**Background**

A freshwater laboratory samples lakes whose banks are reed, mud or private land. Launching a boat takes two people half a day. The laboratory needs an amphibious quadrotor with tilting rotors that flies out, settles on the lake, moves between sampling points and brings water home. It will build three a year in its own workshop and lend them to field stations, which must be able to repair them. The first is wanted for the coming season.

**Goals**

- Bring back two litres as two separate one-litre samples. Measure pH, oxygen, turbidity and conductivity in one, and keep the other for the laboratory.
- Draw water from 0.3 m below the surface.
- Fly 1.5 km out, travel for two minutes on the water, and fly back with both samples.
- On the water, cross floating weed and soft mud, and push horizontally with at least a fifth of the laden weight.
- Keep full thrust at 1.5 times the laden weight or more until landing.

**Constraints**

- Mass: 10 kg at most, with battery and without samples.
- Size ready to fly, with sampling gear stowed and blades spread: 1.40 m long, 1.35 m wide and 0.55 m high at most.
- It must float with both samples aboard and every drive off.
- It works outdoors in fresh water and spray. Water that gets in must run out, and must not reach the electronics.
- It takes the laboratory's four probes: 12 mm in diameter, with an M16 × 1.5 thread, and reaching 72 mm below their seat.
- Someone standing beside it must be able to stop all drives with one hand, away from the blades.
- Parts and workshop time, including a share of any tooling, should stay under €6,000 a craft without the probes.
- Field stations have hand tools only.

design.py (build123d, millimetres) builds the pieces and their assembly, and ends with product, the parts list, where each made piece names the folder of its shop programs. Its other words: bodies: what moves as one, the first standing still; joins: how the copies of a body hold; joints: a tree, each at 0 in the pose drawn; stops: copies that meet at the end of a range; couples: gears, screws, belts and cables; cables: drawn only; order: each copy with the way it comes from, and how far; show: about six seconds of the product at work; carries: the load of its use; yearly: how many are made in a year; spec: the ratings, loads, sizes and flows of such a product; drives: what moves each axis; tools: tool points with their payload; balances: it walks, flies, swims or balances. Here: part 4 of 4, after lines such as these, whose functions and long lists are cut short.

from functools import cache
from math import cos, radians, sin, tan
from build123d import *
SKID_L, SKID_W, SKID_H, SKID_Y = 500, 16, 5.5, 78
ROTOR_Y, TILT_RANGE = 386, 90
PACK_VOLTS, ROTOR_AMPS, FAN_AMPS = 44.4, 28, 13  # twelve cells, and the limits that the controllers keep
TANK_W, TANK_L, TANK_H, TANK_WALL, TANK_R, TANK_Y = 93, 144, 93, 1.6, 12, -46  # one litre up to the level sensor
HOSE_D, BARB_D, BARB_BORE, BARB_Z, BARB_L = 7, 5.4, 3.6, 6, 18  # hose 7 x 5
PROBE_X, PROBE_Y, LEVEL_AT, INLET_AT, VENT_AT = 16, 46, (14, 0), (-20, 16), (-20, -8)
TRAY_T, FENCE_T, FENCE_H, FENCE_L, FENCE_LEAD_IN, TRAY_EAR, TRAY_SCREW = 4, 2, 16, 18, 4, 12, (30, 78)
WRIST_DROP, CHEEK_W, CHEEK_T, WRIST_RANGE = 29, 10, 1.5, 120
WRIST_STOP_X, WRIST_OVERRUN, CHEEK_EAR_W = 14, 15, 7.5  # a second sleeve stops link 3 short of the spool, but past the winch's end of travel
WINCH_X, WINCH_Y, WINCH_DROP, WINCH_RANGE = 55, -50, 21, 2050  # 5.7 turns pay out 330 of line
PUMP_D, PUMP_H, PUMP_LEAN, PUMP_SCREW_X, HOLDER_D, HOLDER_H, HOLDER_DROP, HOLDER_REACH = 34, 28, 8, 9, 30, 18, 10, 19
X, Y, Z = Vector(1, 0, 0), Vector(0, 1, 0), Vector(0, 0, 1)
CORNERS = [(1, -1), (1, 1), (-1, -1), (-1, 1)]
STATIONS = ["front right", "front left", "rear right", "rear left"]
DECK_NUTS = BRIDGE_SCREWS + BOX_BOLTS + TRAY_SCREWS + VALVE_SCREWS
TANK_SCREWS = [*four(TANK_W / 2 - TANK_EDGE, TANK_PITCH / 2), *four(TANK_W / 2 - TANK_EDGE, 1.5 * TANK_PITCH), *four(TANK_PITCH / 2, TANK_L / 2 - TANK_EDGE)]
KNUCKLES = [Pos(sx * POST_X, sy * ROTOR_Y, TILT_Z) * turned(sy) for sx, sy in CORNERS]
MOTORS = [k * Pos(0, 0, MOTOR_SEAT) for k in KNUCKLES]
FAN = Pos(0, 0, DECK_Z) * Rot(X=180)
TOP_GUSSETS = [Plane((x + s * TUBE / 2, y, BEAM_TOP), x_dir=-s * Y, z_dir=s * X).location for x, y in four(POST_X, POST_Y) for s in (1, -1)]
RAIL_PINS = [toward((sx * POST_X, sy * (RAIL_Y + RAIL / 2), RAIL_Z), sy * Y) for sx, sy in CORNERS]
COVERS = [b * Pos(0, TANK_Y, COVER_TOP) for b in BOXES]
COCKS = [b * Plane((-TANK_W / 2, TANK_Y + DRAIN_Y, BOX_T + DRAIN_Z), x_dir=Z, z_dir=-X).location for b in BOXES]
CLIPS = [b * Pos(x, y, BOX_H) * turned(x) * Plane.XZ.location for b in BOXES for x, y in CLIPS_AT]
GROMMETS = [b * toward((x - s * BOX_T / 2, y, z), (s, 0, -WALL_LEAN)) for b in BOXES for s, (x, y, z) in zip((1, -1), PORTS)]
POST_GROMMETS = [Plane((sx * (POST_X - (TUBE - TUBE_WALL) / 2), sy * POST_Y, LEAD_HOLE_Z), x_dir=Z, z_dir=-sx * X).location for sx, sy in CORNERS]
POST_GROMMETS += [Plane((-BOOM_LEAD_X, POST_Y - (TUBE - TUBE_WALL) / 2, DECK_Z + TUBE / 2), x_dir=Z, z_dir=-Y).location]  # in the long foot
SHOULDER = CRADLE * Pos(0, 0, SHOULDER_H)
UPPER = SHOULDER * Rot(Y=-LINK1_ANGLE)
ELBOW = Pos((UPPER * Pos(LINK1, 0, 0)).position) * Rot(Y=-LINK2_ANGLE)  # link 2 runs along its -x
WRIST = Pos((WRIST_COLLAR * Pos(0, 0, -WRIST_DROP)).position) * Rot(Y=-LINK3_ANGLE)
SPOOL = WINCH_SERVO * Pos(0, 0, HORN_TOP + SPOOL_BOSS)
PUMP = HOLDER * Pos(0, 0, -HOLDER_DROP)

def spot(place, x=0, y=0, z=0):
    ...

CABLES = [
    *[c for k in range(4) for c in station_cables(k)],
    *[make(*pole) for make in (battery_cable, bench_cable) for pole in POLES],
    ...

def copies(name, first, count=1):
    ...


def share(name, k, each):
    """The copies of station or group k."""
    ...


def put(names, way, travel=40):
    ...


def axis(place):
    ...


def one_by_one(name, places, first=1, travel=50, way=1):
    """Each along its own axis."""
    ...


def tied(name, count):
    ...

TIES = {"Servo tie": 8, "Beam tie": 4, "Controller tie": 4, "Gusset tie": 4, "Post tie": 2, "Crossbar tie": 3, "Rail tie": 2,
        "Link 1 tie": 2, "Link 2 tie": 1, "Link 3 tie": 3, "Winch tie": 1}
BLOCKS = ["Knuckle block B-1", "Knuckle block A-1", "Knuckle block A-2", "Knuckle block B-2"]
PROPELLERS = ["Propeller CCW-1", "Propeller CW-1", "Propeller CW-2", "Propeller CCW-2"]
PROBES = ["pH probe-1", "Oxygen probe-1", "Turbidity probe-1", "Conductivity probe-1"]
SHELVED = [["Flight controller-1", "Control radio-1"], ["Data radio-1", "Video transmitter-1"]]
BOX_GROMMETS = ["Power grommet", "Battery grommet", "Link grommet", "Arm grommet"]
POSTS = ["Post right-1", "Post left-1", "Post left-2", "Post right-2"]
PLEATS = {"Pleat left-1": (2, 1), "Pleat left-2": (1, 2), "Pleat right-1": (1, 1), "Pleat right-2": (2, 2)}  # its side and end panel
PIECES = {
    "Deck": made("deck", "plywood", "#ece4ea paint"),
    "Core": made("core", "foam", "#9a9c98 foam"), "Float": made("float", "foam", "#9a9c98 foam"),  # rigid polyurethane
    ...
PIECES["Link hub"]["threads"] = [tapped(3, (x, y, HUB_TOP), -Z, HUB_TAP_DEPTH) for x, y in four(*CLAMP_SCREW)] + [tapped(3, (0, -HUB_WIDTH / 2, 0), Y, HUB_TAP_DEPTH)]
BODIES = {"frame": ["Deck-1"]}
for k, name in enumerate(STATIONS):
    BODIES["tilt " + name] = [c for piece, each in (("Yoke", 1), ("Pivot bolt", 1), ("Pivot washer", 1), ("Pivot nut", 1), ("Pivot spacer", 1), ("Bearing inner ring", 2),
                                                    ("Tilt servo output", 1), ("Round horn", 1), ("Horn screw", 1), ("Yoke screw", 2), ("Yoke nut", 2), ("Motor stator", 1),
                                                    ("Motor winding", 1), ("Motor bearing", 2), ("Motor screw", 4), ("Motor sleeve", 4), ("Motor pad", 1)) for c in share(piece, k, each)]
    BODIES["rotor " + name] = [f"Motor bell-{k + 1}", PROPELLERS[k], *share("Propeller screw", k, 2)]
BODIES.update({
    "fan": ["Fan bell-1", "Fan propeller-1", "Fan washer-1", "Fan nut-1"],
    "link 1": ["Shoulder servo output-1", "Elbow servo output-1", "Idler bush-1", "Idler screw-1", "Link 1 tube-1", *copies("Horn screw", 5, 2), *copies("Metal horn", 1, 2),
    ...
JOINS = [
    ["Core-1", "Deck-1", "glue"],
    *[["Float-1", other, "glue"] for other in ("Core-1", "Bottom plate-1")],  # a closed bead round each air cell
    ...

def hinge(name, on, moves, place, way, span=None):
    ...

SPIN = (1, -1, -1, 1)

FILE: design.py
JOINTS = [
    *[hinge("tilt " + name, "frame", "tilt " + name, KNUCKLES[k], Y * CORNERS[k][0], [0, TILT_RANGE]) for k, name in enumerate(STATIONS)],
    *[hinge("rotor " + name, "tilt " + name, "rotor " + name, MOTORS[k], Z * SPIN[k]) for k, name in enumerate(STATIONS)],
    hinge("fan", "frame", "fan", FAN, Z),
    # Folded, the wrist lies just off the skirt: the elbow opens before the shoulder goes down, and the shoulder rises before the winch pays out.
    # The line only pulls, so the winch pays out before the elbow opens past 60 degrees; wound in, link 3 would lie back on its stop.
    hinge("shoulder", "frame", "link 1", SHOULDER, -Y, [-20, 65]),
    hinge("elbow", "link 1", "link 2", ELBOW, -Y, [0, 145]),
    hinge("winch", "link 2", "spool", SPOOL, axis(SPOOL), [0, WINCH_RANGE]),
    hinge("wrist", "link 2", "link 3", WRIST, Y, [-WRIST_OVERRUN, WRIST_RANGE]),
]


def drive(joint, fixed, moving, rated, peak, speed):
    return {"joint": joint, "by": [fixed, moving], "rated": rated, "peak": peak, "speed": speed, "brake": False}


DRIVES = [
    *[drive("tilt " + name, f"Tilt servo-{k + 1}", f"Tilt servo output-{k + 1}", 1.2, 2.4, 400) for k, name in enumerate(STATIONS)],
    # 0.045 N m an ampere, at 14 and 28 A: 56 N of thrust each at most, twice what a hover with full tanks takes. The battery balances the arm.
    # The flight controller allows full thrust for 15 s at a time, holds a tilted rotor to 15 N, and lands at 3.6 V a cell
    *[drive("rotor " + name, f"Motor stator-{k + 1}", f"Motor bell-{k + 1}", 0.6, 1.25, 47000) for k, name in enumerate(STATIONS)],
    # 0.024 N m an ampere, at 9 and 12 A. Turning this way it blows down: some 500 Pa, of which the bag keeps 480, for a cushion of 375 Pa with full tanks
    drive("fan", "Fan stator-1", "Fan bell-1", 0.22, 0.29, 96000),
    drive("shoulder", "Shoulder servo-1", "Shoulder servo output-1", 1.7, 3.4, 400),
    drive("elbow", "Elbow servo-1", "Elbow servo output-1", 1.2, 2.4, 400),
    drive("winch", "Winch servo-1", "Winch servo output-1", 0.5, 1.0, 360),
]


def knuckle_steps(k):
    n, out = k + 1, Y * CORNERS[k][1]
    rings = lambda i: [f"Bearing outer ring-{2 * k + i}", f"Bearing inner ring-{2 * k + i}"]
    return [
        {"group": f"block {n}", "steps": [put([BLOCKS[k]], Z), put(share("Block insert", k, 2), -Z), put(rings(1), out), put([f"Pivot spacer-{n}"], -out), put(rings(2), -out)]},
        put([f"@block {n}"], Z), put(share("Block screw", k, 2), -Z),
        {"group": f"yoke {n}", "steps": [put([f"Yoke-{n}"], Z), put(share("Motor sleeve", k, 4), -Z, 70), put([f"Motor pad-{n}"], Z),
                                         put([f"Motor stator-{n}", f"Motor winding-{n}", *share("Motor bearing", k, 2), f"Motor bell-{n}"], Z),
                                         put(share("Motor screw", k, 4), -Z, 70)]},
        put([f"@yoke {n}"], Z, 70), put([f"Pivot bolt-{n}"], -out, 70), put([f"Pivot washer-{n}"], out), put([f"Pivot nut-{n}"], out),
        {"group": f"servo {n}", "steps": [put([f"Tilt servo-{n}", f"Tilt servo output-{n}"], Z), put([f"Round horn-{n}"], out), put([f"Horn screw-{n}"], out)]},
        put([f"@servo {n}"], Z, 100), *[put([f"Yoke nut-{2 * k + i}"], X * s * CORNERS[k][1]) for i, s in ((1, 1), (2, -1))],
        put(share("Yoke screw", k, 2), -out, 60), put([f"Speed controller-{n}"], -Z),
    ]


def box_steps(k):
    n, (gasket, cover), probes = k + 1, [("Tank gasket-1", "Tank cover-1"), ("Probe gasket-1", "Probe cover-1")][k], PROBES * k
    return [
        {"group": f"box {n}", "steps": [put([f"Box-{n}"], Z), put([f"Bulkhead-{n}"], Z, 120),
                                        *[put([BOX_GROMMETS[i] + "-1"], axis(GROMMETS[i]), 15) for i in (2 * k, 2 * k + 1)],
                                        put([f"Tank-{n}"], Z, 120), put([f"Drain cock-{n}"], axis(COCKS[k]))]},
        put([f"@box {n}"], Z, 130), put(copies("Deck screw", 5 + 2 * k, 2), Z, 120),
        {"group": f"cover {n}", "steps": [put([cover], Z), put([gasket], -Z), put(probes + [f"Level sensor-{n}", f"Inlet elbow-{n}", f"Vent elbow-{n}"], Z, 100),
                                          put(copies("Probe nut", 1, len(probes)) + share("Stem nut", k, 3), -Z, 80)]},
        put([f"@cover {n}"], Z, 100), put(share("Cover screw", k, len(TANK_SCREWS)), Z),
        put(share("Shelf standoff", k, 4), Z, 120), put([f"Shelf-{n}"], Z, 110), put(share("Board standoff", k, 4), Z, 110), put(SHELVED[k], Z, 110),
        put([("Power board-1", "Payload board-1")[k]], Z, 80), put(share("Board screw", k, 4), Z, 80),
        {"group": f"lid {n}", "steps": [put([f"Lid-{n}"], Z), put([f"Lid seal-{n}"], -Z)]}, put([f"@lid {n}"], Z, 30),
        *[put([f"Lid clip-{4 * k + i + 1}"], Plane(place).x_dir, 20) for i, place in enumerate(CLIPS[4 * k:4 * n])],
    ]


def along(place, way):
    return spot(place, *way) - place.position


ORDER = [
    {"put": ["Deck-1"]}, put(copies("Foot T-nut", 1, 8) + copies("Deck T-nut", 1, len(DECK_NUTS)), -Z),
    {"group": "core", "steps": [put(["Core-1"], Z), put(copies("Hatch liner", 1, 2), Z)]},
    {"group": "bottom", "steps": [put(["Bottom plate-1"], Z), put(copies("Hull T-nut", 1, 12), -Z), put(copies("Skid", 1, 2), -Z)]},
    put(["@core"], -Z), put(["Float-1"], -Z), put(["@bottom"], -Z),
    put(copies("Hull rod", 1, 12), Z, 110), put(copies("Hull washer", 1, 12), Z, 50), put(copies("Hull nut", 1, 12), Z, 50),
    # The panels and pleats are sewn into a ring first, and the ring is drawn over the hull and bonded; here they go on one by one
    *[{"put": [panel], "path": [list(-Z * SKID_H), list(way * 130)]} for panel, way in (("Skirt side-1", -Y), ("Skirt side-2", Y), ("Skirt end-1", X), ("Skirt end-2", -X))],
    *[put([pleat], (3 - 2 * k, 2 * i - 3, 1)) for pleat, (i, k) in PLEATS.items()],
    put([*copies("Foot", 1, 3), "Long foot-1"], Z), put(copies("Foot screw", 1, 8), Z),
    put(POSTS, Z), *one_by_one("Post grommet", POST_GROMMETS, travel=15), put(copies("Gusset", 1, 8), Z, 50),
    *[put(share("Foot gusset screw", k, 4), Y * sy) for k, (_, sy) in enumerate(CORNERS)],
    *[put(share("Gusset nut", k, 4), -Y * sy) for k, (_, sy) in enumerate(CORNERS)],
    {"group": "crossbar", "steps": [put(["Crossbar-1"], Z), put(copies("Rivet nut", 1, 2), -X), put(["Shoulder cradle-1"], Z), put(copies("Cradle screw", 1, 2), -Z)]},
    put(["@crossbar"], Z), put(copies("Crossbar screw", 1, 2), -X),
    {"group": "fan", "steps": [put(["Fan bridge-1"], Z), put(["Fan stator-1", "Fan winding-1", *copies("Fan bearing", 1, 2), "Fan bell-1"], -Z),
                               put(copies("Fan motor screw", 1, 4), Z), put(["Fan propeller-1"], -Z), put(["Fan washer-1"], -Z), put(["Fan nut-1"], -Z)]},
    put(["@fan"], Z, 70), put(copies("Deck screw", 1, 4), Z),
    put(["Valve-1"], Z), put(copies("Valve screw", 1, 2), Z),
    put(["Battery tray-1"], Z), put(copies("Tray screw", 1, 4), Z),
    put(["Button nut-1"], -X), put(["Stop button-1"], Z),
    *box_steps(0), *box_steps(1),
    *one_by_one("Rail spacer", RAIL_PINS), *[put([f"Rail-{k}"], Y * s) for k, s in ((1, -1), (2, 1))],
    *one_by_one("Rail screw", RAIL_PINS), *one_by_one("Rail nut", RAIL_PINS, way=-1),
    put(copies("Beam", 1, 2), Z), *one_by_one("Gusset", TOP_GUSSETS, 9),
    *[put(share("Top gusset screw", k, 4), X * sx, 50) for k, (sx, _) in enumerate(CORNERS)],
    *[put(share("Gusset nut", 4 + k, 4), -X * sx) for k, (sx, _) in enumerate(CORNERS)],
    *[step for k in range(4) for step in knuckle_steps(k)],
    {"group": "shoulder", "steps": [put(["Shoulder servo-1", "Shoulder servo output-1"], Z), put(["Metal horn-1"], -Y), put(["Horn screw-5"], -Y),
                                    put(["Link hub-1"], -Y), put(copies("Hub screw", 1, 2), -Y)]},
    put(["@shoulder"], Z), put(copies("Ear screw", 1, 4), Y), put(["Idler bush-1"], -Y), put(["Idler screw-1"], -Y),
    put(["Link 1 tube-1"], axis(UPPER), 20), put(["Clamp cap-1"], axis(UPPER), 20), put(copies("Cap screw", 1, 4), axis(UPPER), 20),
    {"group": "link 3", "steps": [put(["Link 3 tube-1"], Z), put(["Wrist socket-1"], along(WRIST, -X)), put(["Pump holder-1"], along(WRIST, X)),
                                  put(["Pump-1"], -axis(PUMP)), put(copies("Pump screw", 1, 2), axis(PUMP)), put(["Wrist sleeve-1"], -Y)]},
    {"group": "spool", "steps": [put(["Spool-1"], Z), put(["Round horn-5"], -axis(SPOOL)), put(copies("Flange screw", 1, 2), -axis(SPOOL)),
                                 {"put": ["Wound line-1"], "in_place": "wound"}]},
    {"group": "forearm", "steps": [
        put(["Elbow cradle-1"], Z), put(["Elbow servo-1", "Elbow servo output-1"], axis(ELBOW)), put(copies("Ear screw", 5, 4), Y),
        put(["Winch servo-1", "Winch servo output-1"], -Y), put(copies("Ear screw", 9, 4), axis(SPOOL)), put(["@spool"], axis(SPOOL)), put(["Spool screw-1"], axis(SPOOL), 50),
        put(["Root collar-1"], -Y), put(["Link 2 tube-1"], -axis(SPOOL)), put(copies("Collar screw", 1, 2), -Y), put(copies("Collar nut", 1, 2), Y),
        put(["Wrist collar-1"], -axis(SPOOL)), put(["Wrist cheek-2"], Y), put(copies("Collar screw", 3, 2), Y), put(["@link 3"], -Y), put(["Wrist sleeve-2"], -Y),
        put(["Wrist cheek-1"], -Y), put(copies("Collar nut", 3, 2), -Y), put(copies("Wrist bolt", 1, 2), -Y), put(copies("Wrist nut", 1, 2), Y),
        put(["Metal horn-2"], Y), put(["Horn screw-6"], Y), put(["Link hub-2"], Y), put(copies("Hub screw", 3, 2), Y)]},
    put(["@forearm"], along(UPPER, X), 40), put(["Clamp cap-2"], axis(UPPER), 20), put(copies("Cap screw", 5, 4), axis(UPPER), 20),
    put(["Fan controller-1"], -Y), put(["Camera-1", "Position receiver-1", "Bench socket-1", "Fan plug-1"], Z),
    *[{"put": [c], "in_place": "tied"} for piece, count in TIES.items() for c in copies(piece, 1, count)], tied("Rail strap", 1),
    {"put": ["Battery-1"], "path": [[0, 0, FENCE_H + 12], [-120, 0, 0]]}, tied("Battery strap", 2), put(["Battery plug-1"], -X),
    put(PROPELLERS, Z), put(copies("Propeller screw", 1, 8), Z),
]


def rotors(angle):
    return {**{"rotor " + name: angle for name in STATIONS}, "fan": 2 * angle}


def tilts(front, rear):
    return {"tilt " + name: front if k < 2 else rear for k, name in enumerate(STATIONS)}


product = {
    "name": "Amphibious water-sampling quadrotor with tilting rotors",
    "yearly": 3,
    "pieces": PIECES,
    "bodies": BODIES,
    "joins": JOINS,
    "joints": JOINTS,
    "drives": DRIVES,
    "stops": [{"joint": "tilt " + name, "at": 0, "between": [f"Yoke-{k + 1}", BLOCKS[k]]} for k, name in enumerate(STATIONS)]
    + [{"joint": "wrist", "at": -WRIST_OVERRUN, "between": ["Wrist socket-1", "Wrist sleeve-2"]}],
    # The wrist has no motor: link 3 hangs on the line, and its weight lowers it. The ratio is the mean of one that varies with the angle
    "couples": [{"follows": "wrist", "drive": "winch", "ratio": WRIST_RANGE / WINCH_RANGE, "cable": True}],
    "tools": [{"on": "Pump-1", "at": list(spot(PUMP, z=-PUMP_H / 2)), "payload_kg": 0.05},  # the water in pump and hose
              *[{"on": f"Tank-{k + 1}", "at": list(spot(c, z=-TANK_H / 2)), "payload_kg": 1} for k, c in enumerate(COVERS)]],
    "balances": True,
    "carries": [{"on": [f"Tank-{k}"], "newtons": 10} for k in (1, 2)],
    "cables": CABLES,
    "order": ORDER,
    "show": [
        {"move": rotors(720), "seconds": 1, "steady": True},  # it lands
        {"move": {**rotors(1440), **tilts(TILT_RANGE, 0), "shoulder": 30}, "seconds": 1.2},  # glides forward
        {"move": {**rotors(2160), **tilts(0, TILT_RANGE), "shoulder": 65, "winch": 700}, "seconds": 1.2},  # brakes
        {"move": {**rotors(2520), **tilts(0, 0), "elbow": 15, "winch": WINCH_RANGE}, "seconds": 1.2},  # winches the pump down below the waterline, and fills the front tank
        {"move": {"shoulder": 4, "elbow": 110}, "seconds": 1.2},  # reaches out, and fills the rear tank for the laboratory
        {"move": {"shoulder": 40, "elbow": 20, "winch": 700}, "seconds": 1},  # folds the arm
        {"move": {"shoulder": 0, "elbow": 0, "winch": 0}, "seconds": 0.7},
    ],
    "spec": {"grams": 9060, "volts": PACK_VOLTS,
             "flows": [{"of": "water", "bar": 0.1, "in": list(spot(COVERS[1], INLET_AT[0] - BARB_L + 2, INLET_AT[1], BARB_Z)), "out": list(spot(COVERS[1], VENT_AT[0] - BARB_L + 2, VENT_AT[1], BARB_Z)), "bore": 3}],
             "loads": [{"on": f"Motor stator-{k + 1}", "newtons": 64, "way": [0, 0, 1]} for k in range(4)]},  # full thrust on a freshly charged pack, before the current limit acts
}
